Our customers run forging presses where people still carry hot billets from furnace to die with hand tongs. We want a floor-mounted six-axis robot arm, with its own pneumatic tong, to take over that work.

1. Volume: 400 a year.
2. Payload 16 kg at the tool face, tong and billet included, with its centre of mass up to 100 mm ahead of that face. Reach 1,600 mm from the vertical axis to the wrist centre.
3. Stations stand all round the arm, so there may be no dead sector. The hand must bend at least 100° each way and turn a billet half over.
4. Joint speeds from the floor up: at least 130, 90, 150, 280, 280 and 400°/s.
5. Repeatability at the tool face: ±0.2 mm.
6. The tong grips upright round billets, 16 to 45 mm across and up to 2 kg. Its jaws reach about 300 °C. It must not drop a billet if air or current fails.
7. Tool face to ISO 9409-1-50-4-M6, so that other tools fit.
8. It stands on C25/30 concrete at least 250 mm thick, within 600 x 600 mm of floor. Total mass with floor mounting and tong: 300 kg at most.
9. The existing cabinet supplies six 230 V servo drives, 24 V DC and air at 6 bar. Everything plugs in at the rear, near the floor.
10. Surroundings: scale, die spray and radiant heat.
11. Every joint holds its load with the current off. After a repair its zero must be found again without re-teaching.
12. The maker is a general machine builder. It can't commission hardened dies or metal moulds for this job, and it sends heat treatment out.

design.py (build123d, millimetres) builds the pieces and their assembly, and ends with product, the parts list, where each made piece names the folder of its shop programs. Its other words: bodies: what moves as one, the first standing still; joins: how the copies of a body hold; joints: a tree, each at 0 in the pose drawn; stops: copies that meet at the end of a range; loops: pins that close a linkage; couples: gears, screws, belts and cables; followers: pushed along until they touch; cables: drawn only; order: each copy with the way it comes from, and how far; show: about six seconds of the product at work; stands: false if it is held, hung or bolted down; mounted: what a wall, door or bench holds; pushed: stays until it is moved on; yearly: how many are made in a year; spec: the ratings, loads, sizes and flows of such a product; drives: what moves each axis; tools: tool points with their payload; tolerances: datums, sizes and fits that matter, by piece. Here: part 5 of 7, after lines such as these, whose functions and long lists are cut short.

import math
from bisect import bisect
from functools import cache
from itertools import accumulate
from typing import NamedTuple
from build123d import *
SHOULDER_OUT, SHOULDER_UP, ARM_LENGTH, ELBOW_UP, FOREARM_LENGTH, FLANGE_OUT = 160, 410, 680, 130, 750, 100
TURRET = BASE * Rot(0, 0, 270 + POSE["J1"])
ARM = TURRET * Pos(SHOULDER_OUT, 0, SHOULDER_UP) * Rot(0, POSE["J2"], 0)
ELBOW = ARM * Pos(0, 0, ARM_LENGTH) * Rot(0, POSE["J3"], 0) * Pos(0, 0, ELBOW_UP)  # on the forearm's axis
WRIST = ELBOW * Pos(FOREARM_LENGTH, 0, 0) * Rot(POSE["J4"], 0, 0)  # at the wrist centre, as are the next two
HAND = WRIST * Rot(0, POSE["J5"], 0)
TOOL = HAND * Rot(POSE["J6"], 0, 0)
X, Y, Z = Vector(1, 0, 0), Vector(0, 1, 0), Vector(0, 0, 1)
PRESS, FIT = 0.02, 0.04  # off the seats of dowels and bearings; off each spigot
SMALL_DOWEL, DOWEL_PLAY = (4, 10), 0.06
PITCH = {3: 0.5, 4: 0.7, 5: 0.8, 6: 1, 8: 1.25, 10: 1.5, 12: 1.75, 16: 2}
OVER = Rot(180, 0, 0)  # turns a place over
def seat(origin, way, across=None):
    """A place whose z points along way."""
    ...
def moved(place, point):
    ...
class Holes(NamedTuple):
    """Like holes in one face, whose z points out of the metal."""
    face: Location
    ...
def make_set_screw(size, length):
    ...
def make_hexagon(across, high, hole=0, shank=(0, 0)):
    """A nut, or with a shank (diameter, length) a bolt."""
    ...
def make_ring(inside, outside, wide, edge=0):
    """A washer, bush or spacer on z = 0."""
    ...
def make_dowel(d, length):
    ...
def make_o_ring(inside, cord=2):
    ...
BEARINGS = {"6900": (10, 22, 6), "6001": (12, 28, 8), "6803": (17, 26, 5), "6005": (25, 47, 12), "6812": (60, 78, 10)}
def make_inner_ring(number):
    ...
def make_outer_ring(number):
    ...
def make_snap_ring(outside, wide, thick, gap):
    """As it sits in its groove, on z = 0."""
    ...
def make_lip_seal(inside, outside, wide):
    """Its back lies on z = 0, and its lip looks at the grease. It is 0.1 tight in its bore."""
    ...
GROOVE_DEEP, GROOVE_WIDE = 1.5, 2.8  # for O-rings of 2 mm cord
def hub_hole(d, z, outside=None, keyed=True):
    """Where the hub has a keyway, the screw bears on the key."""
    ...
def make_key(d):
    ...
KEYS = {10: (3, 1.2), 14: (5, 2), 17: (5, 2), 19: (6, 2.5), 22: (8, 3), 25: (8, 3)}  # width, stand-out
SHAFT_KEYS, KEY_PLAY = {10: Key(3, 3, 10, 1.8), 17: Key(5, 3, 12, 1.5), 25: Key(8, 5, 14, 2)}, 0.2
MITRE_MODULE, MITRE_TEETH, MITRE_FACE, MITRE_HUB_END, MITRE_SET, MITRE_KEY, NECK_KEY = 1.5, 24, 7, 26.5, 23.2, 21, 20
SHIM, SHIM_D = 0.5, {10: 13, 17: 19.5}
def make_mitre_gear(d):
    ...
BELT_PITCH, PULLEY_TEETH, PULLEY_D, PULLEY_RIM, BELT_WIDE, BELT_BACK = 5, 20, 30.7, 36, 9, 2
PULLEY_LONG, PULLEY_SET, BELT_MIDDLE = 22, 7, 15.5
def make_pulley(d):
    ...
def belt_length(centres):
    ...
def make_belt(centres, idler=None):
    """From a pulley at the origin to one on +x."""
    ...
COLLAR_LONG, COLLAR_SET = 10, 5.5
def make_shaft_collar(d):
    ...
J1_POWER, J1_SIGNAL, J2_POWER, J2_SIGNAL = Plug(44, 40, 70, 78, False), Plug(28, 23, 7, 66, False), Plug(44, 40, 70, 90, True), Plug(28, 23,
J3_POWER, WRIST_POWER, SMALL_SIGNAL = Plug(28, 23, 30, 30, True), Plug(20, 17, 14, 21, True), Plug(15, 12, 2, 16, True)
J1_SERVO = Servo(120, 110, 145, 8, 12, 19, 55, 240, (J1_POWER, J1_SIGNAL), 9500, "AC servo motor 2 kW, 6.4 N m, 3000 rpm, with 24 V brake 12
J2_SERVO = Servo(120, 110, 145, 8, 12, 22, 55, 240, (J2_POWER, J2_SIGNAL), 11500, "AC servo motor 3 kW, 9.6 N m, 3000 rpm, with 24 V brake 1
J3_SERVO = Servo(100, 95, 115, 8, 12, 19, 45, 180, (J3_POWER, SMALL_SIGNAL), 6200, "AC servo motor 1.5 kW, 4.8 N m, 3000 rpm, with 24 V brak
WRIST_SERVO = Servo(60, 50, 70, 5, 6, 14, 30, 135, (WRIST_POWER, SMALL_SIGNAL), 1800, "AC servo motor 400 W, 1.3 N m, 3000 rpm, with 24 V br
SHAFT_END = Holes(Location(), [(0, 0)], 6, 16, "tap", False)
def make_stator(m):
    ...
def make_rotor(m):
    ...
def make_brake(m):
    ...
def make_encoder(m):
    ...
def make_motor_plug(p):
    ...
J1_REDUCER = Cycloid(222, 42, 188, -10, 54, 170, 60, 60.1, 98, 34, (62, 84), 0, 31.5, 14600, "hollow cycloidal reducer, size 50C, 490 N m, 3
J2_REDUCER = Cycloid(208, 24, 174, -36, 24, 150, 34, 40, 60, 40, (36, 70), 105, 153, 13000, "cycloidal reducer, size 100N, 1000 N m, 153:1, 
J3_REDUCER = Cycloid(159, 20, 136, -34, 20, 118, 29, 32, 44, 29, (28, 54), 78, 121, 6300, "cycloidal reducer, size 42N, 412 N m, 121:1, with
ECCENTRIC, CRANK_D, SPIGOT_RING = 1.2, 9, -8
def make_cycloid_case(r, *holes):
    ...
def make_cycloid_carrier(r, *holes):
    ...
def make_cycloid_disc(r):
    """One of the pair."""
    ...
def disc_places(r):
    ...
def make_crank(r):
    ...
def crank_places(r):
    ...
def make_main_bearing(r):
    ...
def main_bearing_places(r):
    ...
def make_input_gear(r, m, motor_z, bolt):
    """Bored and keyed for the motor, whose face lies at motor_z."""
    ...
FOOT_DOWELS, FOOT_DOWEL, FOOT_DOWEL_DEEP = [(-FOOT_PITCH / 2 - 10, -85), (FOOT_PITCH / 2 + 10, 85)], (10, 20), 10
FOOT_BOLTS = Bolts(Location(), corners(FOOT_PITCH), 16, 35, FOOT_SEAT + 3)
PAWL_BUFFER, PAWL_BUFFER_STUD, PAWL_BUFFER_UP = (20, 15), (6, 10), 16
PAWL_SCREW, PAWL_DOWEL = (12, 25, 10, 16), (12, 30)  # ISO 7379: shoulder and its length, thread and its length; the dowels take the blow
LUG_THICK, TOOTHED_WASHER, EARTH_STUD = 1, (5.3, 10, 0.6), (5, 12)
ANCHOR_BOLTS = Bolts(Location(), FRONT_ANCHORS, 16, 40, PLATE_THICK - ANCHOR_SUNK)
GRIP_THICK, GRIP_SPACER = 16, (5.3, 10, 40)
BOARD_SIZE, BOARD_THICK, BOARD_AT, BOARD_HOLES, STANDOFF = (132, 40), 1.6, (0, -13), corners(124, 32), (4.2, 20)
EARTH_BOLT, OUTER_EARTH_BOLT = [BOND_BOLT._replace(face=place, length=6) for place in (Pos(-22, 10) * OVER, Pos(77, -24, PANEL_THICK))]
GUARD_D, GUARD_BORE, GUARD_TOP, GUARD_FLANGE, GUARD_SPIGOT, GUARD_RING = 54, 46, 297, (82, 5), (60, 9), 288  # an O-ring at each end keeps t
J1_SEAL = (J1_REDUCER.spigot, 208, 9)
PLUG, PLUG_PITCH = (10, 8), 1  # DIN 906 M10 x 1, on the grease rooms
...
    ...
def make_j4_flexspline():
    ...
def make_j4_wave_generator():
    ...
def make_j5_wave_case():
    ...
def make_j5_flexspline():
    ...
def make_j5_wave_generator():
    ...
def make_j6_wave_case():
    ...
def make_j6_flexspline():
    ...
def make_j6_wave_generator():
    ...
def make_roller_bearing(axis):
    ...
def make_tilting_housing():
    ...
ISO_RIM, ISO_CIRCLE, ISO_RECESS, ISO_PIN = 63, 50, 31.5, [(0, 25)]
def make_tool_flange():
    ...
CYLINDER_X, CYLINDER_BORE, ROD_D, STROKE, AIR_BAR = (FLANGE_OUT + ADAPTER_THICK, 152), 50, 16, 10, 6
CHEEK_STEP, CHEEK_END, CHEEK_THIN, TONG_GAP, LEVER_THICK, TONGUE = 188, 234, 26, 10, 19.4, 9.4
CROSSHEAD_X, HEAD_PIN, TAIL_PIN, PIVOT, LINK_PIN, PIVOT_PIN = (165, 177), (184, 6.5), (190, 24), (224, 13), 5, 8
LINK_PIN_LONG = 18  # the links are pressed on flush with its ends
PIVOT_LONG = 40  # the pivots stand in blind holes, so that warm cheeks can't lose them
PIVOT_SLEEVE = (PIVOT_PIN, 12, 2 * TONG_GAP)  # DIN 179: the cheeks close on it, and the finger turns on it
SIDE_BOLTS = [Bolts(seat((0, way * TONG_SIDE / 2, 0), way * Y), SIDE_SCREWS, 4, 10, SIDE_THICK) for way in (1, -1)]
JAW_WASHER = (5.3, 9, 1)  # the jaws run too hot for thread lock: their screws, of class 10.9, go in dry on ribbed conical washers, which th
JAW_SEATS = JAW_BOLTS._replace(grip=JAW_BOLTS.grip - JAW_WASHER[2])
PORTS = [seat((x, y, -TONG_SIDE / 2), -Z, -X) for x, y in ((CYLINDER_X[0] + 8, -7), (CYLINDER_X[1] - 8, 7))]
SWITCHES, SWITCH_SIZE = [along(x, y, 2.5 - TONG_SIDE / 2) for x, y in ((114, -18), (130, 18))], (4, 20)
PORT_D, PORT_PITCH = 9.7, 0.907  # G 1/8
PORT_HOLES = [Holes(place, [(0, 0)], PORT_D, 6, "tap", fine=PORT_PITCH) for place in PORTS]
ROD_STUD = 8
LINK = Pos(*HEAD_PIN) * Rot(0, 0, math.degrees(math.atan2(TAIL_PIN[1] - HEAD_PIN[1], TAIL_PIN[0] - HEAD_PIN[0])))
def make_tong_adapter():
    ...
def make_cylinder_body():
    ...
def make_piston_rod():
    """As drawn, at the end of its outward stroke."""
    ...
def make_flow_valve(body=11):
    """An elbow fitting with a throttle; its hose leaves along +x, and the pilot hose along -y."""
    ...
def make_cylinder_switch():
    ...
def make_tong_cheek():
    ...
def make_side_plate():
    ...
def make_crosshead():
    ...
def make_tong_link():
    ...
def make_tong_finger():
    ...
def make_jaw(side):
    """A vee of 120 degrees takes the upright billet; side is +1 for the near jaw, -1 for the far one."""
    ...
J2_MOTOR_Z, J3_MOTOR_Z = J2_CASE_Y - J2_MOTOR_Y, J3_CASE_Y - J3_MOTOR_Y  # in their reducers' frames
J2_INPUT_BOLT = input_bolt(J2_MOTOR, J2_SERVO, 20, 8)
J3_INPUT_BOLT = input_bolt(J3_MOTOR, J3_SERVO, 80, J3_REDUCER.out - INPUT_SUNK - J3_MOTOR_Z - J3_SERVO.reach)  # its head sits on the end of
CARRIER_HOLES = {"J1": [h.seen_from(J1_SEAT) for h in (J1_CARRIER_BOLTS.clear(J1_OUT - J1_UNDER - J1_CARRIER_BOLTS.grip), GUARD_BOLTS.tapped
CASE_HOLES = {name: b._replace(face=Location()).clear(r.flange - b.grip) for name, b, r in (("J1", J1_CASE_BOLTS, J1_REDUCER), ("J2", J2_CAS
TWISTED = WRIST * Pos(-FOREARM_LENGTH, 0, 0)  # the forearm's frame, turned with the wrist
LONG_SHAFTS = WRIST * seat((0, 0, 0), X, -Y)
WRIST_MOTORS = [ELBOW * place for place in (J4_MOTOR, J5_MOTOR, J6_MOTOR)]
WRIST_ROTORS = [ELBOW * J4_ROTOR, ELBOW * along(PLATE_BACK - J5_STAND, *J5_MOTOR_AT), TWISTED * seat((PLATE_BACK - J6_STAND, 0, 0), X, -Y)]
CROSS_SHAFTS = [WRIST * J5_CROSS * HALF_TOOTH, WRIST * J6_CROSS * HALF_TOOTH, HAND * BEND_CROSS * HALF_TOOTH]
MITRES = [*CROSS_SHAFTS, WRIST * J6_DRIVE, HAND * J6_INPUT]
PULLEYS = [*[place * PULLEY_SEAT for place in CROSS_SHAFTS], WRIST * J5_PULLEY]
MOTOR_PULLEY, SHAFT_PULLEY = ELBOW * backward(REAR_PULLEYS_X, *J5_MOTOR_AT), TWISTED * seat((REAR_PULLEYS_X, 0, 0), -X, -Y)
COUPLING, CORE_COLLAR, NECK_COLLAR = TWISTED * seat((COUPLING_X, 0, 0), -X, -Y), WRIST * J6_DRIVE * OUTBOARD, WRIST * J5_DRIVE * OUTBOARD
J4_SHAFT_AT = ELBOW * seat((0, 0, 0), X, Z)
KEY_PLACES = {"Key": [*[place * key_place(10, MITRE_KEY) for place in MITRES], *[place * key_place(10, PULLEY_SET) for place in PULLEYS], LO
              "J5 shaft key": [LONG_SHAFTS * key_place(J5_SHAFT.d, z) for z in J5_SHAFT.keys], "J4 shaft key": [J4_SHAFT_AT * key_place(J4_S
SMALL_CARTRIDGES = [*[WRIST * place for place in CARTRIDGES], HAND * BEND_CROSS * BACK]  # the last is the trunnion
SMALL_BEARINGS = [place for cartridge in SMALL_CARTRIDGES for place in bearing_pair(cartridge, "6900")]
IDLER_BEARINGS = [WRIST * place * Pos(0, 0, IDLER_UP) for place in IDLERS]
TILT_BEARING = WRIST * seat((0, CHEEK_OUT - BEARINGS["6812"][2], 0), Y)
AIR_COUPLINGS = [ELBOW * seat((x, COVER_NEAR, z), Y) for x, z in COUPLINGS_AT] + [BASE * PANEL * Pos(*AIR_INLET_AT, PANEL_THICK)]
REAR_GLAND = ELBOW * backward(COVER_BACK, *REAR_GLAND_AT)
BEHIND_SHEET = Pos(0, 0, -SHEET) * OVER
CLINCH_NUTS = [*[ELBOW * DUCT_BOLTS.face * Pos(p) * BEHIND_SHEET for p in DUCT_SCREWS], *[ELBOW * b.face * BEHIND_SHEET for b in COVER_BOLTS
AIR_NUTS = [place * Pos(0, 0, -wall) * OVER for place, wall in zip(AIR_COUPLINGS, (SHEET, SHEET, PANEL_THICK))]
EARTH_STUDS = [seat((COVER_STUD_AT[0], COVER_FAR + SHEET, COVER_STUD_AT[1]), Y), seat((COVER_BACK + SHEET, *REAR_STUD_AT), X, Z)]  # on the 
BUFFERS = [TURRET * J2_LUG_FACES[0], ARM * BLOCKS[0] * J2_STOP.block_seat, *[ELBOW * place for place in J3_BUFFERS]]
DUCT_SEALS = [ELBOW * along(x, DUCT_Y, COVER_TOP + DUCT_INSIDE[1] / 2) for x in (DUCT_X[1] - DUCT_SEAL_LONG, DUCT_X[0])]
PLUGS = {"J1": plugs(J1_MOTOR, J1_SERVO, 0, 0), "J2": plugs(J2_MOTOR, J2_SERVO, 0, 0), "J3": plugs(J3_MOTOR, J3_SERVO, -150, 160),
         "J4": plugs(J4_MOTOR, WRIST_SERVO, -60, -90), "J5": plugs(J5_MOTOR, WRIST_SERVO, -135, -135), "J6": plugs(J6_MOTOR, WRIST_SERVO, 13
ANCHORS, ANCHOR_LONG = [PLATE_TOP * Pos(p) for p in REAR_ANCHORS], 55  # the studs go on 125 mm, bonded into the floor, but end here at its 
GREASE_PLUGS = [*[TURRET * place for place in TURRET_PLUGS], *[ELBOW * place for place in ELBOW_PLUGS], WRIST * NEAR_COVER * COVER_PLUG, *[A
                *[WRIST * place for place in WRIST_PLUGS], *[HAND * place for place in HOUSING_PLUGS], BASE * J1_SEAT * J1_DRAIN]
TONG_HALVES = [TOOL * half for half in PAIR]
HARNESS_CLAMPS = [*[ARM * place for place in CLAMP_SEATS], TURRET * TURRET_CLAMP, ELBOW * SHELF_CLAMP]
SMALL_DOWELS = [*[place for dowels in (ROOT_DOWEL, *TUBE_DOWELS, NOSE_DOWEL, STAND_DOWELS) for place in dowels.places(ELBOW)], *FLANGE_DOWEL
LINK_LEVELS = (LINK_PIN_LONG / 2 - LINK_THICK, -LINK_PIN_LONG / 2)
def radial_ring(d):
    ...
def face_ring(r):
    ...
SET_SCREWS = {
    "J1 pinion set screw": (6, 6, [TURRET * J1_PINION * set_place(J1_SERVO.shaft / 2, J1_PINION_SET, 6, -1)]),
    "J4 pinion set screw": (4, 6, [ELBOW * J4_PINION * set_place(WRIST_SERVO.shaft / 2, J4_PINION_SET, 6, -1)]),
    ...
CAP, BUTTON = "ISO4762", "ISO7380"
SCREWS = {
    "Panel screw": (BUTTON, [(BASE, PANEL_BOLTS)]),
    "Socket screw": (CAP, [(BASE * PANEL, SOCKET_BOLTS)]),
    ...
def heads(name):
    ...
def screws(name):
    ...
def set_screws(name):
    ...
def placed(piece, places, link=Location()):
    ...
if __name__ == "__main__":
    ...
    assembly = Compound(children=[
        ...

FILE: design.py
        TURRET * PLUGS["J1"][0] * make_motor_plug(J1_POWER),  # Round plug-1
        TURRET * PLUGS["J1"][1] * make_motor_plug(J1_SIGNAL),  # Round encoder plug-1
        TURRET * PLUGS["J2"][0] * make_motor_plug(J2_POWER),  # Elbow plug-1
        TURRET * PLUGS["J2"][1] * make_motor_plug(J2_SIGNAL),  # Elbow encoder plug-1
        *placed(make_set_screw(*PLUG), GREASE_PLUGS),  # Grease plug

        TURRET * J2_MOTOR * make_stator(J2_SERVO),  # J2 stator-1
        TURRET * J2_MOTOR * make_rotor(J2_SERVO),  # J2 rotor-1
        TURRET * J2_MOTOR * make_brake(J2_SERVO),  # J2 brake-1
        TURRET * J2_MOTOR * make_encoder(J2_SERVO),  # J2 encoder-1
        *screws("J2 motor screw"),  # J2 motor screw
        TURRET * J2_SEAT * make_input_gear(J2_REDUCER, J2_SERVO, J2_MOTOR_Z, J2_INPUT_BOLT),  # J2 input gear-1
        *screws("J2 input screw"),  # J2 input screw
        TURRET * J2_SEAT * make_cycloid_case(J2_REDUCER, CASE_HOLES["J2"]),  # J2 reducer case-1
        *placed(make_main_bearing(J2_REDUCER), main_bearing_places(J2_REDUCER), TURRET * J2_SEAT),  # J2 main bearing
        TURRET * J2_SEAT * Pos(0, 0, SPIGOT_RING) * radial_ring(J2_REDUCER.spigot),  # J2 case O-ring-1
        *screws("J2 case screw"),  # J2 case screw
        ARM * J2_CARRIER * make_cycloid_carrier(J2_REDUCER, *CARRIER_HOLES["J2"]),  # J2 reducer carrier-1
        *placed(make_cycloid_disc(J2_REDUCER), disc_places(J2_REDUCER), ARM * J2_CARRIER),  # J2 cycloid disc
        *placed(make_crank(J2_REDUCER), crank_places(J2_REDUCER), ARM * J2_CARRIER),  # J2 crank
        ARM * J2_CARRIER * face_ring(J2_REDUCER) * make_o_ring(J2_REDUCER.seal_ring),  # J2 carrier O-ring-1
        *screws("J2 carrier screw"),  # J2 carrier screw
        ARM * make_lower_arm(),  # Lower arm-1
        ARM * HUB_COVER * make_hub_cover(),  # Hub cover-1
        *screws("Hub cover screw"),  # Hub cover screw
        ARM * BLOCKS[0] * make_stop_block(J2_STOP),  # J2 stop block-1
        ARM * BLOCKS[1] * make_stop_block(J3_STOP),  # J3 stop block-1
        *screws("Block screw"),  # Block screw
        *placed(make_buffer(J2_STOP), BUFFERS[:2]),  # J2 buffer
        *placed(make_buffer(J3_STOP), BUFFERS[2:]),  # J3 buffer
        *screws("Buffer screw"),  # Buffer screw
        *placed(make_core_cap(), CAP_SEATS, ARM),  # Core cap
        *placed(make_harness_clamp(), HARNESS_CLAMPS),  # Harness clamp
        *screws("Clamp screw"),  # Clamp screw

        ARM * J3_CARRIER * make_cycloid_carrier(J3_REDUCER, *CARRIER_HOLES["J3"]),  # J3 reducer carrier-1
        *placed(make_cycloid_disc(J3_REDUCER), disc_places(J3_REDUCER), ARM * J3_CARRIER),  # J3 cycloid disc
        *placed(make_crank(J3_REDUCER), crank_places(J3_REDUCER), ARM * J3_CARRIER),  # J3 crank
        ARM * J3_CARRIER * face_ring(J3_REDUCER) * make_o_ring(J3_REDUCER.seal_ring),  # J3 carrier O-ring-1
        *screws("J3 carrier screw"),  # J3 carrier screw
        ELBOW * J3_SEAT * make_cycloid_case(J3_REDUCER, CASE_HOLES["J3"]),  # J3 reducer case-1
        *placed(make_main_bearing(J3_REDUCER), main_bearing_places(J3_REDUCER), ELBOW * J3_SEAT),  # J3 main bearing
        ELBOW * J3_SEAT * Pos(0, 0, SPIGOT_RING) * radial_ring(J3_REDUCER.spigot),  # J3 case O-ring-1
        *screws("J3 case screw"),  # J3 case screw
        ELBOW * make_elbow_housing(),  # Elbow housing-1
        ELBOW * J3_MOTOR * make_stator(J3_SERVO),  # J3 stator-1
        ELBOW * J3_MOTOR * make_rotor(J3_SERVO),  # J3 rotor-1
        ELBOW * J3_MOTOR * make_brake(J3_SERVO),  # J3 brake-1
        ELBOW * J3_MOTOR * make_encoder(J3_SERVO),  # J3 encoder-1
        ELBOW * PLUGS["J3"][0] * make_motor_plug(J3_POWER),  # J3 plug-1
        *placed(make_motor_plug(SMALL_SIGNAL), [PLUGS[axis][1] for axis in ("J3", "J4", "J5", "J6")], ELBOW),  # Encoder plug
        ELBOW * J3_MOTOR * Pos(0, 0, J3_SERVO.pilot / 2) * radial_ring(J3_SERVO.spigot),  # J3 motor O-ring-1
        *screws("J3 motor screw"),  # J3 motor screw
        ELBOW * J3_MOTOR * Pos(0, 0, -J3_MOTOR_Z) * make_input_gear(J3_REDUCER, J3_SERVO, J3_MOTOR_Z, J3_INPUT_BOLT),  # J3 input gear-1
        *screws("J3 input screw"),  # J3 input screw

        ELBOW * FOREARM * make_forearm_root(),  # Forearm root-1
        ELBOW * FOREARM * make_forearm_tube(),  # Forearm tube-1
        ELBOW * FOREARM * make_forearm_nose(),  # Forearm nose-1
        ELBOW * FOREARM * make_j4_housing(),  # J4 housing-1
        *screws("Root screw"),  # Root screw
        *screws("Rear tube screw"),  # Rear tube screw
        *screws("Front tube screw"),  # Front tube screw
        *screws("Nose screw"),  # Nose screw
        *placed(make_dowel(*SMALL_DOWEL), SMALL_DOWELS),  # Small dowel
        ELBOW * J4_UNIT * make_j4_wave_case(),  # J4 circular spline-1
        ELBOW * J4_UNIT * make_roller_bearing("J4"),  # J4 crossed-roller bearing-1
        ELBOW * J4_UNIT * make_j4_wave_generator(),  # J4 wave generator-1
        TWISTED * J4_UNIT * make_j4_flexspline(),  # J4 flexspline-1
        *screws("J4 case screw"),  # J4 case screw
        *screws("J4 output screw"),  # J4 output screw
        J4_SHAFT_AT * make_shaft(J4_SHAFT),  # J4 shaft-1
        *placed(make_key(J4_SHAFT.d), KEY_PLACES["J4 shaft key"]),  # J4 shaft key
        *placed(make_key(J5_SHAFT.d), KEY_PLACES["J5 shaft key"]),  # J5 shaft key
        *placed(make_key(CROSS_SHAFT.d), KEY_PLACES["Key"]),  # Key
        ELBOW * backward(BEARING_BOSS_END + BEARINGS["6005"][2] + BARREL_SEAL[2] + 1) * make_lip_seal(*BARREL_SEAL),  # Barrel seal-1
        ELBOW * J4_WHEEL * Pos(0, 0, WHEEL_SEAL[2]) * OVER * make_lip_seal(*WHEEL_SEAL),  # Wheel seal-1
        ELBOW * along(PLATE_BACK) * make_lip_seal(*PLATE_SEAL),  # Plate seal-1
        ELBOW * J4_MOTOR * Pos(0, 0, MOTOR_RING_GROOVE[1] / 2) * make_o_ring(*MOTOR_RING),  # J4 motor O-ring-1
        ELBOW * along(BEARING_BOSS_END) * make_inner_ring("6005"),  # J4 bearing inner ring-1
        ELBOW * along(BEARING_BOSS_END) * make_outer_ring("6005"),  # J4 bearing outer ring-1
        ELBOW * J4_WHEEL * make_j4_wheel(),  # J4 wheel-1
        *set_screws("J4 shaft set screw"),  # J4 shaft set screw
        ELBOW * J4_PINION * make_j4_pinion(),  # J4 pinion-1
        *set_screws("J4 pinion set screw"),  # J4 pinion set screw

        ELBOW * MOTOR_PLATE * make_motor_plate(),  # Motor plate-1
        *placed(make_dowel(*DOWEL), [Pos(x, y, -DOWEL[1] / 2) for x, y in MOTOR_PLATE_DOWELS], ELBOW * MOTOR_PLATE),  # Motor plate dowel
        *screws("Motor plate screw"),  # Motor plate screw
        ELBOW * MOTOR_PLATE * Pos(0, 0, J5_BEARING_SUNK) * make_inner_ring("6803"),  # J5 bearing inner ring-1
        ELBOW * MOTOR_PLATE * Pos(0, 0, J5_BEARING_SUNK) * make_outer_ring("6803"),  # J5 bearing outer ring-1
        ELBOW * MOTOR_PLATE * Pos(0, 0, SNAP_GROOVE_AT) * make_snap_ring(*SNAP_RING),  # Snap ring-1
        ELBOW * J5_STAND_SEAT * make_j5_motor_stand(),  # J5 motor stand-1
        *screws("Stand screw"),  # Stand screw
        ELBOW * backward(PLATE_BACK) * make_j6_motor_stand(),  # J6 motor stand-1
        *placed(make_stator(WRIST_SERVO), WRIST_MOTORS),  # Wrist stator
        *placed(make_rotor(WRIST_SERVO), WRIST_ROTORS),  # Wrist rotor
        *placed(make_brake(WRIST_SERVO), WRIST_MOTORS),  # Wrist brake
        *placed(make_encoder(WRIST_SERVO), WRIST_MOTORS),  # Wrist encoder
        *placed(make_motor_plug(WRIST_POWER), [PLUGS[axis][0] for axis in ("J4", "J5", "J6")], ELBOW),  # Wrist plug
        *screws("J4 motor screw"),  # J4 motor screw
        *screws("J5 motor screw"),  # J5 motor screw
        *screws("J6 motor screw"),  # J6 motor screw
        MOTOR_PULLEY * make_pulley(14),  # Motor pulley-1
        SHAFT_PULLEY * make_pulley(17),  # Shaft pulley-1
        ELBOW * along(REAR_PULLEYS_X - BELT_MIDDLE) * make_belt(J5_MOTOR_AT[0]),  # Motor belt-1
        COUPLING * make_jaw_coupling(),  # Coupling-1
        *set_screws("Key set screw"),  # Key set screw
        ELBOW * PLUG_BLOCK * make_plug_block(),  # Plug block-1
        *screws("Plug block screw"),  # Plug block screw
        *screws("Plate earth screw"),  # Plate earth screw
        ELBOW * make_motor_cover(),  # Motor cover-1
        ELBOW * make_rear_panel(),  # Rear panel-1
        ELBOW * Pos(0, DUCT_Y, COVER_TOP) * make_cable_duct(),  # Cable duct-1
        DUCT_SEALS[0] * make_duct_seal(DUCT_CABLES),  # Duct grommet-1
        DUCT_SEALS[1] * make_duct_seal({}),  # Duct plug-1
        ELBOW * along(COVER_BACK + SHEET) * make_rear_gasket(),  # Rear gasket-1
        *placed(make_seam_strip(), SEAMS, ELBOW),  # Seam strip
        *placed(make_clinch_nut(), CLINCH_NUTS),  # Clinch nut
        *placed(make_clinch_stud(*EARTH_STUD), [place * Pos(0, 0, -SHEET) for place in EARTH_STUDS], ELBOW),  # Earth stud
        *placed(make_hexagon(8, 4.7, EARTH_STUD[0]), [place * Pos(0, 0, EARTH_BOLT.grip) for place in EARTH_STUDS], ELBOW),  # Earth nut
        *screws("Near cover screw"),  # Near cover screw
        *screws("Far cover screw"),  # Far cover screw
        *screws("Floor screw"),  # Floor screw
        *screws("Duct thread-locked screw"),  # Duct thread-locked screw
        ELBOW * Pos(DUCT_SLOT_X, DUCT_Y, COVER_TOP) * make_grommet(*DUCT_SLOT),  # Slot grommet-1
        ELBOW * seat((VALVE_GROMMET_AT[0], COVER_NEAR, VALVE_GROMMET_AT[1]), Y) * make_grommet(GROMMET_HOLE, GROMMET_HOLE),  # Round grommet-1
        *placed(make_gland(12, 14), AIR_COUPLINGS),  # Air coupling
        *placed(make_hexagon(15, 3, 12), AIR_NUTS),  # Air coupling nut
        REAR_GLAND * make_gland(25, 30),  # Spare gland-1
        REAR_GLAND * BEHIND_SHEET * make_hexagon(30, 4, 25),  # Gland nut-1
        ELBOW * make_valve_bracket(),  # Valve bracket-1
        *screws("Bracket thread-locked screw"),  # Bracket thread-locked screw
        ELBOW * VALVE * make_valve(),  # Valve-1
        *screws("Valve screw"),  # Valve screw
        ELBOW * make_junction_bracket(),  # Junction bracket-1
        *screws("Junction bracket screw"),  # Junction bracket screw
        ELBOW * JUNCTION * make_junction_box(),  # Junction box-1
        *screws("Junction screw"),  # Junction screw

        WRIST * make_wrist_body(),  # Wrist body-1
        LONG_SHAFTS * make_shaft(J5_SHAFT),  # J5 shaft-1
        LONG_SHAFTS * Pos(0, 0, J5_SHAFT.start) * make_bush(*BUSH),  # Bush-1
        *placed(make_bush(*STEADY_BUSH), STEADIES, LONG_SHAFTS),  # Steady bush
        LONG_SHAFTS * Pos(0, 0, J5_SHAFT.end - J5_SHAFT.mouths[1][1]) * make_lip_seal(*CORE_SEAL),  # Core seal-1
        LONG_SHAFTS * make_shaft(CORE_SHAFT),  # Core shaft-1
        WRIST * NECK_CARTRIDGE * make_cartridge("6803"),  # Neck cartridge-1
        *placed(make_inner_ring("6803"), bearing_pair(WRIST * NECK_CARTRIDGE, "6803")),  # Neck bearing inner ring
        *placed(make_outer_ring("6803"), bearing_pair(WRIST * NECK_CARTRIDGE, "6803")),  # Neck bearing outer ring
        seal_place(WRIST * NECK_CARTRIDGE, "6803") * make_lip_seal(*CARTRIDGE_SEALS["6803"]),  # Neck seal-1
        *screws("Neck cartridge screw"),  # Neck cartridge screw
        WRIST * J5_DRIVE * make_mitre_gear(17),  # Neck mitre gear-1
        WRIST * J5_DRIVE * Pos(0, 0, MITRE_HUB_END) * make_ring(17.1, SHIM_D[17], SHIM),  # Neck shim pack-1
        NECK_COLLAR * make_shaft_collar(17),  # Neck collar-1
        CORE_COLLAR * make_shaft_collar(10),  # Core collar-1
        *set_screws("J5 shaft set screw"),  # J5 shaft set screw
        *set_screws("Core shaft set screw"),  # Core shaft set screw
        *placed(make_cartridge("6900"), SMALL_CARTRIDGES[:3]),  # Cartridge
        SMALL_CARTRIDGES[3] * make_trunnion(),  # Trunnion-1
        *placed(make_inner_ring("6900"), SMALL_BEARINGS),  # Small bearing inner ring
        *placed(make_outer_ring("6900"), SMALL_BEARINGS),  # Small bearing outer ring
        *placed(make_lip_seal(*CARTRIDGE_SEALS["6900"]), [seal_place(place, "6900") for place in SMALL_CARTRIDGES]),  # Cartridge seal
        *placed(radial_ring(CARTRIDGE_D), [place * Pos(0, 0, CARTRIDGE_RING) for place in (*SMALL_CARTRIDGES, WRIST * NECK_CARTRIDGE)]),  # Cartridge O-ring
        SMALL_CARTRIDGES[2] * Pos(0, 0, CARTRIDGE_LONG) * make_shaft_cap(),  # Shaft cap-1
        *screws("J5 cartridge screw"),  # J5 cartridge screw
        *screws("J6 cartridge screw"),  # J6 cartridge screw
        *screws("Core cartridge screw"),  # Core cartridge screw
        *screws("Trunnion screw"),  # Trunnion screw
        *placed(make_shaft(CROSS_SHAFT), CROSS_SHAFTS),  # Cross shaft
        *placed(make_mitre_gear(10), MITRES),  # Mitre gear
        *placed(make_ring(10.1, SHIM_D[10], SHIM), [place * Pos(0, 0, MITRE_HUB_END) for place in MITRES]),  # Shim pack
        *set_screws("Mitre set screw"),  # Mitre set screw
        *placed(make_pulley(10), PULLEYS),  # Pulley
        *set_screws("Pulley set screw"),  # Pulley set screw
        WRIST * FAR_COVER * Pos(J5_APEX, 0, BELT_UP) * make_belt(-J5_APEX, (J5_IDLER[0] - J5_APEX, J5_IDLER[1])),  # J5 belt-1
        WRIST * NEAR_COVER * Pos(J6_APEX, 0, BELT_UP) * make_belt(-J6_APEX, (J6_IDLER[0] - J6_APEX, J6_IDLER[1])),  # J6 belt-1
        *placed(make_eccentric(), IDLERS, WRIST),  # Eccentric
        *placed(make_inner_ring("6001"), IDLER_BEARINGS),  # Idler bearing inner ring
        *placed(make_outer_ring("6001"), IDLER_BEARINGS),  # Idler bearing outer ring
        *screws("J5 idler screw"),  # J5 idler screw
        *screws("J6 idler screw"),  # J6 idler screw
        WRIST * J5_UNIT * make_j5_wave_case(),  # J5 circular spline-1
        WRIST * J5_UNIT * make_roller_bearing("J5"),  # J5 crossed-roller bearing-1
        WRIST * J5_UNIT * make_j5_wave_generator(),  # J5 wave generator-1
        HAND * J5_UNIT * make_j5_flexspline(),  # J5 flexspline-1
        *screws("J5 case screw"),  # J5 case screw
        *screws("J5 output screw"),  # J5 output screw
        TILT_BEARING * make_inner_ring("6812"),  # Tilt bearing inner ring-1
        TILT_BEARING * make_outer_ring("6812"),  # Tilt bearing outer ring-1
        WRIST * NEAR_COVER * make_near_cover(),  # J6 belt cover-1
        WRIST * FAR_COVER * make_far_cover(),  # J5 belt cover-1
        *screws("J6 belt cover screw"),  # J6 belt cover screw
        *screws("J5 belt cover screw"),  # J5 belt cover screw

        HAND * make_tilting_housing(),  # Tilting housing-1
        HAND * J6_UNIT * make_j6_wave_case(),  # J6 circular spline-1
        HAND * J6_UNIT * Pos(0, 0, J6_UNIT_RING) * radial_ring(J6_UNIT_D),  # J6 case O-ring-1
        HAND * J6_UNIT * make_roller_bearing("J6"),  # J6 crossed-roller bearing-1
        HAND * J6_INPUT * Pos(0, 0, J6_UNIT_X) * make_j6_wave_generator(),  # J6 wave generator-1
        TOOL * J6_UNIT * make_j6_flexspline(),  # J6 flexspline-1
        *screws("J6 case screw"),  # J6 case screw
        TOOL * FOREARM * make_tool_flange(),  # Tool flange-1
        *screws("Flange screw"),  # Flange screw

        TOOL * along(FLANGE_OUT - DOWEL[1] / 2, *ISO_PIN[0]) * make_dowel(*DOWEL),  # Flange dowel-1
        TOOL * FOREARM * make_tong_adapter(),  # Tong adapter-1
        *screws("Adapter screw"),  # Adapter screw
        TOOL * make_cylinder_body(),  # Cylinder body-1
        TOOL * FOREARM * make_piston_rod(),  # Piston rod-1
        TOOL * PORTS[0] * make_flow_valve(15),  # Check valve-1
        TOOL * PORTS[1] * make_flow_valve(),  # Flow valve-1
        *placed(make_cylinder_switch(), SWITCHES, TOOL),  # Cylinder switch
        TOOL * make_crosshead(),  # Crosshead-1
        *placed(make_tong_cheek(), TONG_HALVES),  # Tong cheek
        *screws("Tie screw"),  # Tie screw
        *placed(make_tong_link(), [half * LINK * Pos(0, 0, z) for half in TONG_HALVES for z in LINK_LEVELS]),  # Tong link
        *placed(make_dowel(LINK_PIN, LINK_PIN_LONG), [half * Pos(*at, -LINK_PIN_LONG / 2) for half in TONG_HALVES for at in (HEAD_PIN, TAIL_PIN)]),  # Link pin
        *placed(make_tong_finger(), TONG_HALVES),  # Tong finger
        *placed(make_dowel(PIVOT_PIN, PIVOT_LONG), [half * Pos(*PIVOT, -PIVOT_LONG / 2) for half in TONG_HALVES]),  # Pivot pin
        *placed(make_ring(PIVOT_PIN + PRESS, *PIVOT_SLEEVE[1:], 0.3), [half * Pos(*PIVOT, -TONG_GAP) for half in TONG_HALVES]),  # Pivot sleeve
        *placed(make_side_plate(), [b.face for b in SIDE_BOLTS], TOOL),  # Side plate
        *screws("Near plate thread-locked screw"),  # Near plate thread-locked screw
        *screws("Far plate thread-locked screw"),  # Far plate thread-locked screw
        TOOL * make_jaw(1),  # Near jaw-1
        TOOL * make_jaw(-1),  # Far jaw-1
        *placed(make_ring(*JAW_WASHER), [place for half in TONG_HALVES for place in JAW_SEATS.heads(half)]),  # Jaw lock washer
        *screws("Near jaw screw"),  # Near jaw screw
        *screws("Far jaw screw"),  # Far jaw screw
    ])


# ---------------------------------------------------------------- the product
ORANGE, DARK, BLACK = "#d98a1e paint", "#34363b paint", "black paint"
IRON, CAST_ALU, ALU, SHEET_STEEL, PLATE_STEEL, GEAR_STEEL = "ductile iron", "aluminium A356", "aluminium 6061-T6", "steel DC01", "mild steel S235", "case-hardening steel 16MnCr5"
COUNT = {"Anchor stud": 2, "Anchor nut": 2, "Anchor thread-locked screw": 2, "Foot dowel": 2, "Foot bolt": 4, "Standoff": 4, "Grip spacer": 4, "Motor O-ring": 2, "Pawl seat dowel": 2, "J1 buffer": 2, "J2 buffer": 2, "J3 buffer": 2, "Seam strip": 2,
         "Core cap": 3, "Encoder plug": 4, "Motor plate dowel": 2, "Wrist stator": 3, "Wrist brake": 3, "Wrist encoder": 3, "Wrist plug": 3,
         "Clinch nut": 8, "Earth stud": 2, "Earth nut": 2, "Neck bearing inner ring": 2, "Neck bearing outer ring": 2, "Cartridge": 3, "Steady bush": 2, "J4 shaft key": 2, "J5 shaft key": 2, "Eccentric": 2, "Idler bearing inner ring": 2, "Cylinder switch": 2, "Tong cheek": 2, "Tong finger": 2, "Pivot pin": 2, "Pivot sleeve": 2, "Side plate": 2,
         **{f"{axis} {part}": count for axis in ("J1", "J2", "J3") for part, count in (("main bearing", 2), ("cycloid disc", 2), ("crank", 3))}, **{name: len(heads(name)) for name in SCREWS}, **{name: len(s[2]) for name, s in SET_SCREWS.items()}}


def copies(*names):
    """A piece's name stands for all its copies; (name, 2, 3) for those two."""
    return [f"{name}-{k}" for name, *which in (n if isinstance(n, tuple) else (n,) for n in names) for k in which or range(1, COUNT.get(name, 1) + 1)]


def at(place, point=(0, 0, 0)):
    return list(moved(place, point))


def way(place, direction=Z):
    return list(moved(place, direction) - place.position)


def made(folder, material, finish):
    return {"folder": folder, "material": material, "finish": finish}


def bought(name, finish, material, grams, *holes, male=None):
    """holes: Holes, whose threads are listed, or single threads as thread() gives them."""
    threads = [t for h in holes for t in (h.threads() if isinstance(h, Holes) else [h])]
    return {"bought": name, "finish": finish, "material": material, "grams": grams, **({"threads": threads} if threads else {})}


def thread(male, d, pitch, start, end, place=Location()):
    return {"male": male, "d": d, "pitch": pitch, "from": at(place, (0, 0, start)), "to": at(place, (0, 0, end))}


def servo(axis, m):
    def socket(k):
        return thread(True, m.plugs[k].thread, 1, 0, m.plugs[k].long, m.sockets[k])
    share = lambda f: round(f * m.grams)
    return {f"{axis} stator": bought(m.name, BLACK, "steel", share(0.58), socket(0)), f"{axis} rotor": bought(m.name, "steel", "steel", share(0.2), *[SHAFT_END._replace(face=Pos(0, 0, m.reach))] * (m.side > 60)),
            f"{axis} brake": bought(m.name, BLACK, "steel", share(0.17)), f"{axis} encoder": bought(m.name, "black plastic", "aluminium", share(0.05), socket(1))}


def motor_plug(p, finish, grams):
    return bought(f"{'angled' if p.angled else 'straight'} circular plug M{p.thread} with coupling nut, keyed, {p.amps} A", finish, "aluminium", grams, thread(False, p.thread, 1, 1, p.long))


def cycloid(axis, r, gear, grams, *ports):
    part = lambda share, *holes: bought(r.name, "steel", "steel", round(share * r.grams), *holes)
    return {f"{axis} reducer case": {**part(0.23, *ports), "finish": "blackened steel"}, f"{axis} reducer carrier": part(0.46, *[h for h in CARRIER_HOLES[axis] if h.kind == "tap"]), f"{axis} main bearing": part(0.02), f"{axis} cycloid disc": part(0.1), f"{axis} crank": part(0.007), f"{axis} {gear}": part(grams / r.grams),
            **({f"{axis} carrier O-ring": {"bought": f"ORING {r.seal_ring}x2"}} if r.seal_ring else {})}


def strain_wave(axis, name, grams, case=(), out=(), generator=()):
    part = lambda share, holes: bought(name, "steel", "steel", round(share * grams), *holes)
    return {f"{axis} circular spline": part(0.38, case), f"{axis} crossed-roller bearing": part(0.07, ()), f"{axis} flexspline": part(0.37, out), f"{axis} wave generator": part(0.18, generator)}


def bearing(name, number, grams=None):
    title = f"ball bearing {number}-2RS, {' x '.join(map(str, BEARINGS[number]))}"
    return {f"{name} {ring} ring": bought(title, "steel", "steel", round(share * grams, 1)) if grams else {"bought": f"BEARING {number}"} for ring, share in (("inner", 0.3), ("outer", 0.7))}


def o_ring(d):
    return {"bought": f"ORING {d - 2 * GROOVE_DEEP:g}x2"}


def lip_seal(size, grams):
    return bought("radial shaft seal {} x {} x {}, NBR".format(*size), "black rubber", "rubber NBR", grams)


def hardened_pin(d, length):
    return bought(f"hardened and ground dowel pin ISO 8734, {d} x {length}", "steel", "bearing steel 100Cr6", round(d * d * length / 162))


def oiled_bush(inside, outside, long):
    return bought(f"oil-filled sintered bronze bush {inside} x {outside} x {long}", "bronze", "sintered bronze", round((outside ** 2 - inside ** 2) * long / 190))


def stock_key(d):
    wide, high, long, _ = SHAFT_KEYS[d]
    return bought(f"parallel key DIN 6885-{1 if high == wide else 3} A, {wide} x {high} x {long}", "steel", "steel C45", round(wide * high * long / 135, 1))


def shim_pack(d):
    return bought(f"pack of precision shim rings {d} x {SHIM_D[d]}, 0.05 to 0.3 thick", "steel", "steel", 0.2)


def stock_gear(d):
    return bought(f"Zerol mitre gear, module {MITRE_MODULE}, {MITRE_TEETH} teeth, hardened and ground, bore {d} with {KEYS[d][0]} mm keyway", "blackened steel", "steel", 60, hub_hole(d, MITRE_SET))


def stock_pulley(d):
    return bought(f"timing pulley HTD 5M, {PULLEY_TEETH} teeth, bore {d} with {KEYS[d][0]} mm keyway", "aluminium", "aluminium", 35, hub_hole(d, PULLEY_SET))


def stock_belt(centres):
    return bought(f"timing belt HTD {belt_length(centres)}-5M-{BELT_WIDE}", "black rubber", "rubber", round(belt_length(centres) / 25))


def stock_collar(d):
    return bought(f"bearing set collar, bore {d}", "blackened steel", "steel", 20, hub_hole(d, COLLAR_SET, keyed=False))


POWER_CONNECTOR = "heavy-duty connector, size 24 B, two levers, 400 V, six modules: 6 poles of 70 A, 3 of 40 A, 24 of 10 A, and PE"
SIGNAL_CONNECTOR = "heavy-duty connector, size 10 B, two levers, screened, 42 poles of 10 A"
CYLINDER = f"compact air cylinder, double acting, bore {CYLINDER_BORE}, stroke {STROKE}, {AIR_BAR} bar, with magnet and M{ROD_STUD} male rod end"
PIECES = {
    "Floor plate": made("floor_plate", PLATE_STEEL, "zinc steel"),
    "Base": made("base", IRON, DARK),
    "Zero mark": made("zero_mark", SHEET_STEEL, "zinc steel"),
    "Connector plate": made("connector_plate", PLATE_STEEL, DARK),
    "Battery board": made("battery_board", "FR4", "green plastic"),
    "Turret": made("turret", IRON, ORANGE),
    "Guard tube": made("guard_tube", ALU, "aluminium"),
    "J1 pinion": made("j1_pinion", GEAR_STEEL, "steel"),
    "Lower arm": made("lower_arm", IRON, ORANGE),
    "Hub cover": made("hub_cover", SHEET_STEEL, ORANGE),
    "J2 stop block": made("j2_stop_block", "steel C45", "blackened steel"),
    "Elbow housing": made("elbow_housing", CAST_ALU, ORANGE),
    "Motor plate": made("motor_plate", ALU, "aluminium"),
    "J5 motor stand": made("j5_motor_stand", ALU, "aluminium"),
    "J6 motor stand": made("j6_motor_stand", ALU, "aluminium"),
    "Motor cover": made("motor_cover", SHEET_STEEL, BLACK),
    "Rear panel": made("rear_panel", SHEET_STEEL, BLACK),
    "Cable duct": made("cable_duct", SHEET_STEEL, BLACK),
    "Valve bracket": made("valve_bracket", PLATE_STEEL, ORANGE),
    "Forearm root": made("forearm_root", ALU, ORANGE),
    "Forearm tube": made("forearm_tube", "structural steel S355", "white paint"),
    "Forearm nose": made("forearm_nose", ALU, ORANGE),
    "J4 housing": made("j4_housing", ALU, ORANGE),
    "J4 pinion": made("j4_pinion", GEAR_STEEL, "steel"),
    "J4 wheel": made("j4_wheel", GEAR_STEEL, "steel"),
    "J4 shaft": made("j4_shaft", "steel C45", "steel"),
    "J5 shaft": made("j5_shaft", "steel C45", "steel"),
    "Core shaft": made("core_shaft", "steel C45", "steel"),
    "Cross shaft": made("cross_shaft", "steel C45", "steel"),
    "Wrist body": made("wrist_body", CAST_ALU, ORANGE),
    "J6 belt cover": made("j6_belt_cover", ALU, ORANGE),
    "J5 belt cover": made("j5_belt_cover", ALU, ORANGE),
    "Cartridge": made("cartridge", ALU, "aluminium"),
    "Neck cartridge": made("neck_cartridge", ALU, "aluminium"),
    "Trunnion": made("trunnion", "steel C45", "steel"),
    "Shaft cap": made("shaft_cap", ALU, "aluminium"),
    "Junction bracket": made("junction_bracket", PLATE_STEEL, BLACK),
    "Eccentric": made("eccentric", "free-cutting steel 11SMnPb30", "blackened steel"),
    "Tilting housing": made("tilting_housing", ALU, ORANGE),
    "Tool flange": made("tool_flange", "steel C45", "blackened steel"),
    "Tong adapter": made("tong_adapter", ALU, "aluminium"),
    "Tong cheek": made("tong_cheek", ALU, "aluminium"),
    "Side plate": made("side_plate", "stainless steel 304", "stainless steel"),
    "Crosshead": made("crosshead", "steel C45", "steel"),
    "Tong link": made("tong_link", "steel C45", "steel"),
    "Tong finger": made("tong_finger", "alloy steel 42CrMo4", "steel"),
    "Near jaw": made("near_jaw", "alloy steel 42CrMo4", "steel"),
    "Far jaw": made("far_jaw", "alloy steel 42CrMo4", "steel"),
    "Pawl seat": made("pawl_seat", "steel C45", "blackened steel"),
    "Stop pawl": made("stop_pawl", "structural steel S355", "blackened steel"),
    "Harness bracket": made("harness_bracket", PLATE_STEEL, ORANGE),
    "Panel gasket": made("panel_gasket", "rubber NBR", "black rubber"),
    "Rear gasket": made("rear_gasket", "foam", "black rubber"),
    "J3 stop block": made("j3_stop_block", "steel C45", "blackened steel"),
    **servo("J1", J1_SERVO), **servo("J2", J2_SERVO), **servo("J3", J3_SERVO), **servo("Wrist", WRIST_SERVO),
    **cycloid("J1", J1_REDUCER, "centre gear", 1350, J1_DRAIN_HOLE), **cycloid("J2", J2_REDUCER, "input gear", 420), **cycloid("J3", J3_REDUCER, "input gear", 230),
    **strain_wave("J4", J4_WAVE, 1450, case=[J4_CASE_THREADS], generator=[J4_INPUT_HOLE]), **strain_wave("J5", J5_WAVE, 980, out=[J5_OUT_THREADS]), **strain_wave("J6", J6_WAVE, 640, out=[J6_OUT_THREADS]),
    **bearing("Centre bearing", "6812", 104), **bearing("J4 bearing", "6005"), **bearing("J5 bearing", "6803"), **bearing("Neck bearing", "6803", 8), **bearing("Small bearing", "6900", 10), **bearing("Idler bearing", "6001", 22), **bearing("Tilt bearing", "6812", 104),
    "Guard O-ring": o_ring(GUARD_D), "Spigot O-ring": o_ring(GUARD_SPIGOT[0]), "Motor O-ring": o_ring(J1_SERVO.spigot), "J3 motor O-ring": o_ring(J3_SERVO.spigot), "J2 case O-ring": o_ring(J2_REDUCER.spigot), "J3 case O-ring": o_ring(J3_REDUCER.spigot),
    "J1 seal": lip_seal(J1_SEAL, 70), "Plate seal": lip_seal(PLATE_SEAL, 1), "Wheel seal": lip_seal(WHEEL_SEAL, 3), "Barrel seal": lip_seal(BARREL_SEAL, 5), "J4 motor O-ring": {"bought": "ORING {}x{}".format(*MOTOR_RING)},
    "Cartridge seal": lip_seal(CARTRIDGE_SEALS["6900"], 2), "Neck seal": lip_seal(CARTRIDGE_SEALS["6803"], 1), "Core seal": lip_seal(CORE_SEAL, 0.5), "Cartridge O-ring": o_ring(CARTRIDGE_D), "J6 case O-ring": o_ring(J6_UNIT_D),
    "Snap ring": bought("snap ring for bores SB 26, {1} x {2}".format(*SNAP_RING), "blackened steel", "spring steel", 1),
    "Cable seal": bought(f"split multi-cable grommet for a {GUARD_BORE} mm bore, IP65, with strain relief", "black rubber", "rubber NBR", 30),
    "Cable grip": bought("split cable clamp frame, size 10, with a strain relief grommet for each cable", "black plastic", "PA6", 55),
    "Signal grip": bought("split cable clamp bar, with a strain relief grommet for each cable", "black plastic", "PA6", 35), "Grip spacer": bought("spacer sleeve {} x {} x {}".format(*GRIP_SPACER), "zinc steel", "steel", 18),
    "Key": stock_key(10), "J5 shaft key": stock_key(17), "J4 shaft key": stock_key(25), "Shim pack": shim_pack(10), "Neck shim pack": shim_pack(17),
    "Pawl screw": bought("shoulder screw ISO 7379, {} x {}, M{}".format(*PAWL_SCREW), "blackened steel", "steel", 42, thread(True, PAWL_SCREW[2], PITCH[PAWL_SCREW[2]], 0, -PAWL_SCREW[3])),
    "Pivot sleeve": bought("hardened bush DIN 179, {} x {} x {}".format(*PIVOT_SLEEVE), "steel", "bearing steel 100Cr6", 10),
    "Mitre gear": stock_gear(10), "Neck mitre gear": stock_gear(17), "Pulley": stock_pulley(10), "Motor pulley": stock_pulley(14), "Shaft pulley": stock_pulley(17), "Core collar": stock_collar(10), "Neck collar": stock_collar(17),
    "Motor belt": stock_belt(J5_MOTOR_AT[0]), "J5 belt": stock_belt(-J5_APEX), "J6 belt": stock_belt(-J6_APEX),
    "Coupling": bought("backlash-free jaw coupling, 25 x 30, bores 10 and 14 with keyways, 9 N m", "aluminium", "aluminium", 30, *COUPLING_HOLES),
    "Bush": oiled_bush(*BUSH), "Steady bush": oiled_bush(*STEADY_BUSH),
    "Grease plug": bought("DIN 906 taper screw plug M10 x 1", "blackened steel", "steel", 4, thread(True, PLUG[0], PLUG_PITCH, 0, -PLUG[1])),
    "J1 buffer": bought("polyurethane buffer {} x {} with M{} x {} stud".format(*PAWL_BUFFER, *PAWL_BUFFER_STUD), "black rubber", "rubber", 9, thread(True, PAWL_BUFFER_STUD[0], PITCH[PAWL_BUFFER_STUD[0]], 0, -PAWL_BUFFER_STUD[1])),
    **{f"{axis} buffer": bought(f"block buffer {stop.buffer} x {STOP_WIDE} x {BUFFER_LONG}, solid polyurethane 95 Shore A, with a steel sleeve for an M5 screw", "black rubber", "rubber", round(1.4 * stop.buffer)) for axis, stop in (("J2", J2_STOP), ("J3", J3_STOP))},
    "Core cap": bought(f"ribbed plug for a {CORE_HOLE_D} mm hole", "black rubber", "rubber EPDM", 4),
    "Harness clamp": bought(f"DIN 3015 block clamp for {TRUNK_D} mm", "black plastic", "PP", 45),
    "Round plug": motor_plug(J1_POWER, "blackened steel", 150), "Round encoder plug": motor_plug(J1_SIGNAL, "blackened steel", 55), "Elbow plug": motor_plug(J2_POWER, "nickel", 210), "Elbow encoder plug": motor_plug(J2_SIGNAL, "nickel", 70),
    "J3 plug": motor_plug(J3_POWER, "blackened steel", 55), "Wrist plug": motor_plug(WRIST_POWER, "blackened steel", 20), "Encoder plug": motor_plug(SMALL_SIGNAL, "blackened steel", 10),
    "Socket": bought(SIGNAL_CONNECTOR, "grey paint", "aluminium", 190), "Hood": bought(SIGNAL_CONNECTOR, "grey paint", "aluminium", 230), "Power socket": bought(POWER_CONNECTOR, "grey paint", "aluminium", 320), "Power hood": bought(POWER_CONNECTOR, "grey paint", "aluminium", 400),
    "Earth lug": bought("ring terminal M5, 2.5 to 6 mm2", "tin", "copper", 2), "Toothed washer": bought("toothed lock washer DIN 6798 A, M5", "zinc steel", "steel", 0.3), "Earth stud": {"bought": "STUD M{}x{}".format(*EARTH_STUD)}, "Earth nut": {"bought": f"ISO4032 M{EARTH_STUD[0]}"},
    "Plug block": bought("potted distribution block with sealed plug-in connectors, IP67, 48 poles, 400 V 16 A, power and signals in separate chambers", "grey plastic", "PA6", 130),
    "Junction box": bought(f"die-cast junction box with earth terminal and a gland for {TRUNK_D} mm conduit, IP65", BLACK, "aluminium", 330),
    "Valve": bought("5/2 solenoid valve 24 V 3 W, spring return, with push-in fittings for 6 mm hose", "#2c2d31 paint", "aluminium", 220),
    "Slot grommet": bought("oval grommet {} x {}".format(*DUCT_SLOT), "black rubber", "rubber", 4), "Round grommet": bought(f"grommet {GROMMET_HOLE}", "black rubber", "rubber", 1),
    "Duct grommet": bought("split cable-entry grommet {} x {}, for two cables".format(*DUCT_INSIDE), "black rubber", "rubber EPDM", 6), "Duct plug": bought("blank cable-entry grommet {} x {}".format(*DUCT_INSIDE), "black rubber", "rubber EPDM", 8),
    "Seam strip": bought("self-adhesive closed-cell foam strip {} x {}".format(*SEAM_STRIP), "black rubber", "foam", 2),
    "Air coupling": bought("bulkhead push-in coupling M12, with nut", "nickel", "brass", 18, thread(True, 12, 1, 0, -9)), "Air coupling nut": bought("lock nut M12 x 1", "nickel", "brass", 2, thread(False, 12, 1, 0, 3)),
    "Spare gland": bought("cable gland M25, blanked", "#b9b9b4 plastic", "PA6", 20, thread(True, 25, 1.5, 0, -9)), "Gland nut": bought("gland nut M25 x 1.5", "black plastic", "PA6", 3, thread(False, 25, 1.5, 0, 4)),
    "Cylinder body": bought(CYLINDER, "aluminium", "aluminium", 290, *PORT_HOLES), "Piston rod": bought(CYLINDER, "chrome", "steel", 130, thread(True, ROD_STUD, PITCH[ROD_STUD], CROSSHEAD_X[0], CROSSHEAD_X[0] + 8)), "Cylinder switch": bought("reed switch 24 V for a 4 mm round slot", "black plastic", "PA6", 0.5),
    "Flow valve": bought("one-way flow control elbow G1/8 for 6 mm hose, with a 4 mm branch", "nickel", "brass", 20, thread(True, PORT_D, PORT_PITCH, 0, -5)),
    "Check valve": bought("pilot-operated check valve with flow control and manual release, G1/8, for 6 mm hose", "nickel", "brass", 28, thread(True, PORT_D, PORT_PITCH, 0, -5)),
    "Jaw lock washer": bought("ribbed conical lock washer {} x {} x {}, heat-resisting spring steel 1.4122, for 400 C".format(*JAW_WASHER), "blackened steel", "steel", 0.3),
    "Anchor stud": {"bought": f"ROD M16x{ANCHOR_LONG}"}, "Anchor nut": {"bought": "ISO4032 M16"}, "Washer": {"bought": "ISO7089 M16"}, "Foot bolt": {"bought": f"ISO4017 M16x{FOOT_BOLTS.length}", "finish": "blackened steel"},
    "Anchor thread-locked screw": {"bought": f"bonded floor anchor M{ANCHOR_BOLTS.size}: threaded sleeve, with a low-head cap screw DIN 7984, {ANCHOR_BOLTS.length} long", "finish": "blackened steel", "material": "steel",
                                   "threads": [thread(True, ANCHOR_BOLTS.size, PITCH[ANCHOR_BOLTS.size], 0, -ANCHOR_BOLTS.grip)]},
    "Standoff": {"bought": f"STANDOFF M3x{STANDOFF[1]}"}, "Clinch nut": {"bought": "CLINCH M4"},
    **{name: {"bought": f"ISO2338 {d}x{length}"} for name, (d, length) in (("Foot dowel", FOOT_DOWEL), ("Motor plate dowel", DOWEL), ("Flange dowel", DOWEL), ("Small dowel", SMALL_DOWEL))},
    "Pawl seat dowel": hardened_pin(*PAWL_DOWEL), "Link pin": hardened_pin(LINK_PIN, LINK_PIN_LONG), "Pivot pin": hardened_pin(PIVOT_PIN, PIVOT_LONG),
    **{name: {"bought": f"{standard} M{uses[0][1].size}x{uses[0][1].length}", **({"finish": "blackened steel"} if standard == CAP else {})} for name, (standard, uses) in SCREWS.items()},
    **{name: {"bought": f"ISO4026 M{size}x{length}"} for name, (size, length, _) in SET_SCREWS.items()},
}


def motor(axis):
    return [f"{axis} stator", f"{axis} brake", f"{axis} encoder"]


def wrist_motor(k):
    return [(f"Wrist {part}", k) for part in ("stator", "rotor", "brake", "encoder")]


def case(axis):
    return [f"{axis} reducer case", f"{axis} main bearing"]


def carrier(axis):
    return [f"{axis} reducer carrier", f"{axis} cycloid disc", f"{axis} crank"]


def wave_unit(axis):
    return [f"{axis} {part}" for part in ("circular spline", "crossed-roller bearing", "flexspline", "wave generator")]


def rings(name, *which):
    return [(f"{name} {ring} ring", *which) for ring in ("inner", "outer")]


def cross_shaft(k, cartridge):
    return [*[(name, k) for name in ("Cross shaft", "Mitre gear", "Shim pack", "Mitre set screw", "Pulley", "Pulley set screw")], ("Key", k, k + 5), ("Small bearing inner ring", 2 * cartridge - 1, 2 * cartridge)]


BODIES = {
    "base": copies("Floor plate", "Base"),
    "J1 stop": copies("Stop pawl"),
    "turret": copies("Turret", *carrier("J1"), "J1 carrier screw", "J1 seal", "Centre bearing outer ring", "Guard tube", "Guard O-ring", "Spigot O-ring", "Guard screw", *motor("J1"), "J1 motor screw", "Motor O-ring", ("Grease plug", 1, 2), *motor("J2"), "J2 motor screw", *case("J2"), "J2 case O-ring", "J2 case screw",
                     "Round plug", "Round encoder plug", "Elbow plug", "Elbow encoder plug", "Cable seal", "Harness bracket", "Harness bracket screw", ("Harness clamp", 3), ("Clamp screw", 5, 6), ("J2 buffer", 1), ("Buffer screw", 1)),
    "J1 gear": copies("J1 centre gear", "Centre bearing inner ring"),
    "J1 rotor": copies("J1 rotor", "J1 pinion", "J1 pinion set screw"),
    "J2 rotor": copies("J2 rotor", "J2 input gear", "J2 input screw"),
    "lower arm": copies("Lower arm", ("Grease plug", 7, 8, 9, 10), *carrier("J2"), "J2 carrier O-ring", "J2 carrier screw", "Hub cover", "Hub cover screw", "J2 stop block", "J3 stop block", "Block screw", ("J2 buffer", 2), ("Buffer screw", 2), "Core cap", ("Earth lug", 9), ("Toothed washer", 9), ("Bond screw", 4),
                        ("Harness clamp", 1, 2), ("Clamp screw", 1, 2, 3, 4), *carrier("J3"), "J3 carrier O-ring", "J3 carrier screw"),
    "forearm": copies("Elbow housing", *case("J3"), "J3 case O-ring", "J3 case screw", *motor("J3"), "J3 plug", "J3 motor O-ring", "J3 motor screw", ("Grease plug", 3, 4, 5), "Forearm root", "Forearm tube", "Forearm nose", "J4 housing", "Root screw", "Rear tube screw", "Front tube screw", "Nose screw",
                      "J4 circular spline", "J4 crossed-roller bearing", "J4 case screw", "J4 bearing outer ring", "Motor plate", "Motor plate dowel", "Motor plate screw", "J5 bearing outer ring", "Snap ring", "J5 motor stand", "Stand screw", "J6 motor stand", "Plate earth screw", *motor("Wrist"), "Wrist plug", "J4 motor screw", "J5 motor screw", "J6 motor screw", "Motor belt", "Plug block", "Plug block screw",
                      "Encoder plug", ("Small dowel", 1, 2, 3, 4, 5, 6), "Barrel seal", "Plate seal", "J4 motor O-ring", ("Earth lug", 2, 3, 4), ("Toothed washer", 2, 3, 4), "Earth stud", "Earth nut",
                      "Motor cover", "Rear panel", "Cable duct", "Clinch nut", "Near cover screw", "Far cover screw", "Floor screw", "Duct thread-locked screw", "Slot grommet", "Round grommet", ("Air coupling", 1, 2), ("Air coupling nut", 1, 2), "Spare gland", "Gland nut", "Valve bracket", "Bracket thread-locked screw", "Valve", "Valve screw", "Junction box", "Junction screw",
                      "Junction bracket", "Junction bracket screw", ("Harness clamp", 4), ("Clamp screw", 7, 8), "J3 buffer", ("Buffer screw", 3, 4), "Duct grommet", "Duct plug", "Rear gasket", "Seam strip"),
    "J3 rotor": copies("J3 rotor", "J3 input gear", "J3 input screw"),
    "J4 shaft": copies("J4 shaft", "J4 wave generator", "J4 wheel", "J4 shaft set screw", "J4 bearing inner ring", "J4 shaft key", "Wheel seal"),
    "J4 rotor": copies(("Wrist rotor", 1), "J4 pinion", "J4 pinion set screw"),
    "J5 rotor": copies(("Wrist rotor", 2), "Motor pulley", ("Key set screw", 1)),
    "wrist": copies("Wrist body", "J4 flexspline", "J4 output screw", "Neck cartridge", "Neck bearing outer ring", "Neck seal", "Neck cartridge screw", "Cartridge", ("Small bearing outer ring", 1, 2, 3, 4, 5, 6), ("Cartridge seal", 1, 2, 3), ("Cartridge O-ring", 1, 2, 3, 5), "Shaft cap",
                    "J5 cartridge screw", "J6 cartridge screw", "Core cartridge screw", "J5 belt", "J6 belt", "Eccentric", "Idler bearing inner ring", "J5 idler screw", "J6 idler screw",
                    "J5 circular spline", "J5 crossed-roller bearing", "J5 case screw", "Tilt bearing outer ring", "J6 belt cover", "J5 belt cover", "J6 belt cover screw", "J5 belt cover screw", ("Grease plug", 6, 11, 12)),
    "J5 shaft": copies("J5 shaft", "Bush", "Steady bush", "Core seal", "J5 shaft key", "Neck bearing inner ring", "Neck mitre gear", "Neck shim pack", "Neck collar", "J5 shaft set screw", "J5 bearing inner ring", "Shaft pulley"),
    "J5 cross shaft": copies(*cross_shaft(1, 1)),
    "J5 idler": copies(("Idler bearing outer ring", 1)),
    "J6 idler": copies(("Idler bearing outer ring", 2)),
    "J5 input": copies("J5 wave generator", ("Pulley", 4), ("Pulley set screw", 4), ("Key", 9)),
    "core shaft": copies("Core shaft", ("Key", 4, 10), ("Small bearing inner ring", 5, 6), ("Mitre gear", 4), ("Shim pack", 4), ("Mitre set screw", 4), "Core collar", "Core shaft set screw", "Coupling", ("Key set screw", 2), ("Wrist rotor", 3)),
    "J6 cross shaft": copies(*cross_shaft(2, 2)),
    "hand": copies("Tilting housing", "J5 flexspline", "J5 output screw", "Trunnion", "Trunnion screw", ("Small bearing outer ring", 7, 8), ("Cartridge seal", 4), ("Cartridge O-ring", 4), "Tilt bearing inner ring", "J6 circular spline", "J6 case O-ring", "J6 crossed-roller bearing", "J6 case screw", ("Grease plug", 13, 14)),
    "bend shaft": copies(*cross_shaft(3, 4)),
    "J6 input": copies("J6 wave generator", ("Mitre gear", 5), ("Shim pack", 5), ("Mitre set screw", 5), ("Key", 5)),
    "tool": copies("Tool flange", "J6 flexspline", "Flange screw", "Flange dowel", ("Small dowel", 7), "Tong adapter", "Adapter screw", "Cylinder body", "Check valve", "Flow valve", "Cylinder switch", "Tong cheek", "Tie screw", "Pivot pin", "Pivot sleeve", "Side plate", "Near plate thread-locked screw", "Far plate thread-locked screw"),
    "rod": copies("Piston rod", "Crosshead"),
    "near link": copies(("Tong link", 1, 2), ("Link pin", 1, 2)),
    "far link": copies(("Tong link", 3, 4), ("Link pin", 3, 4)),
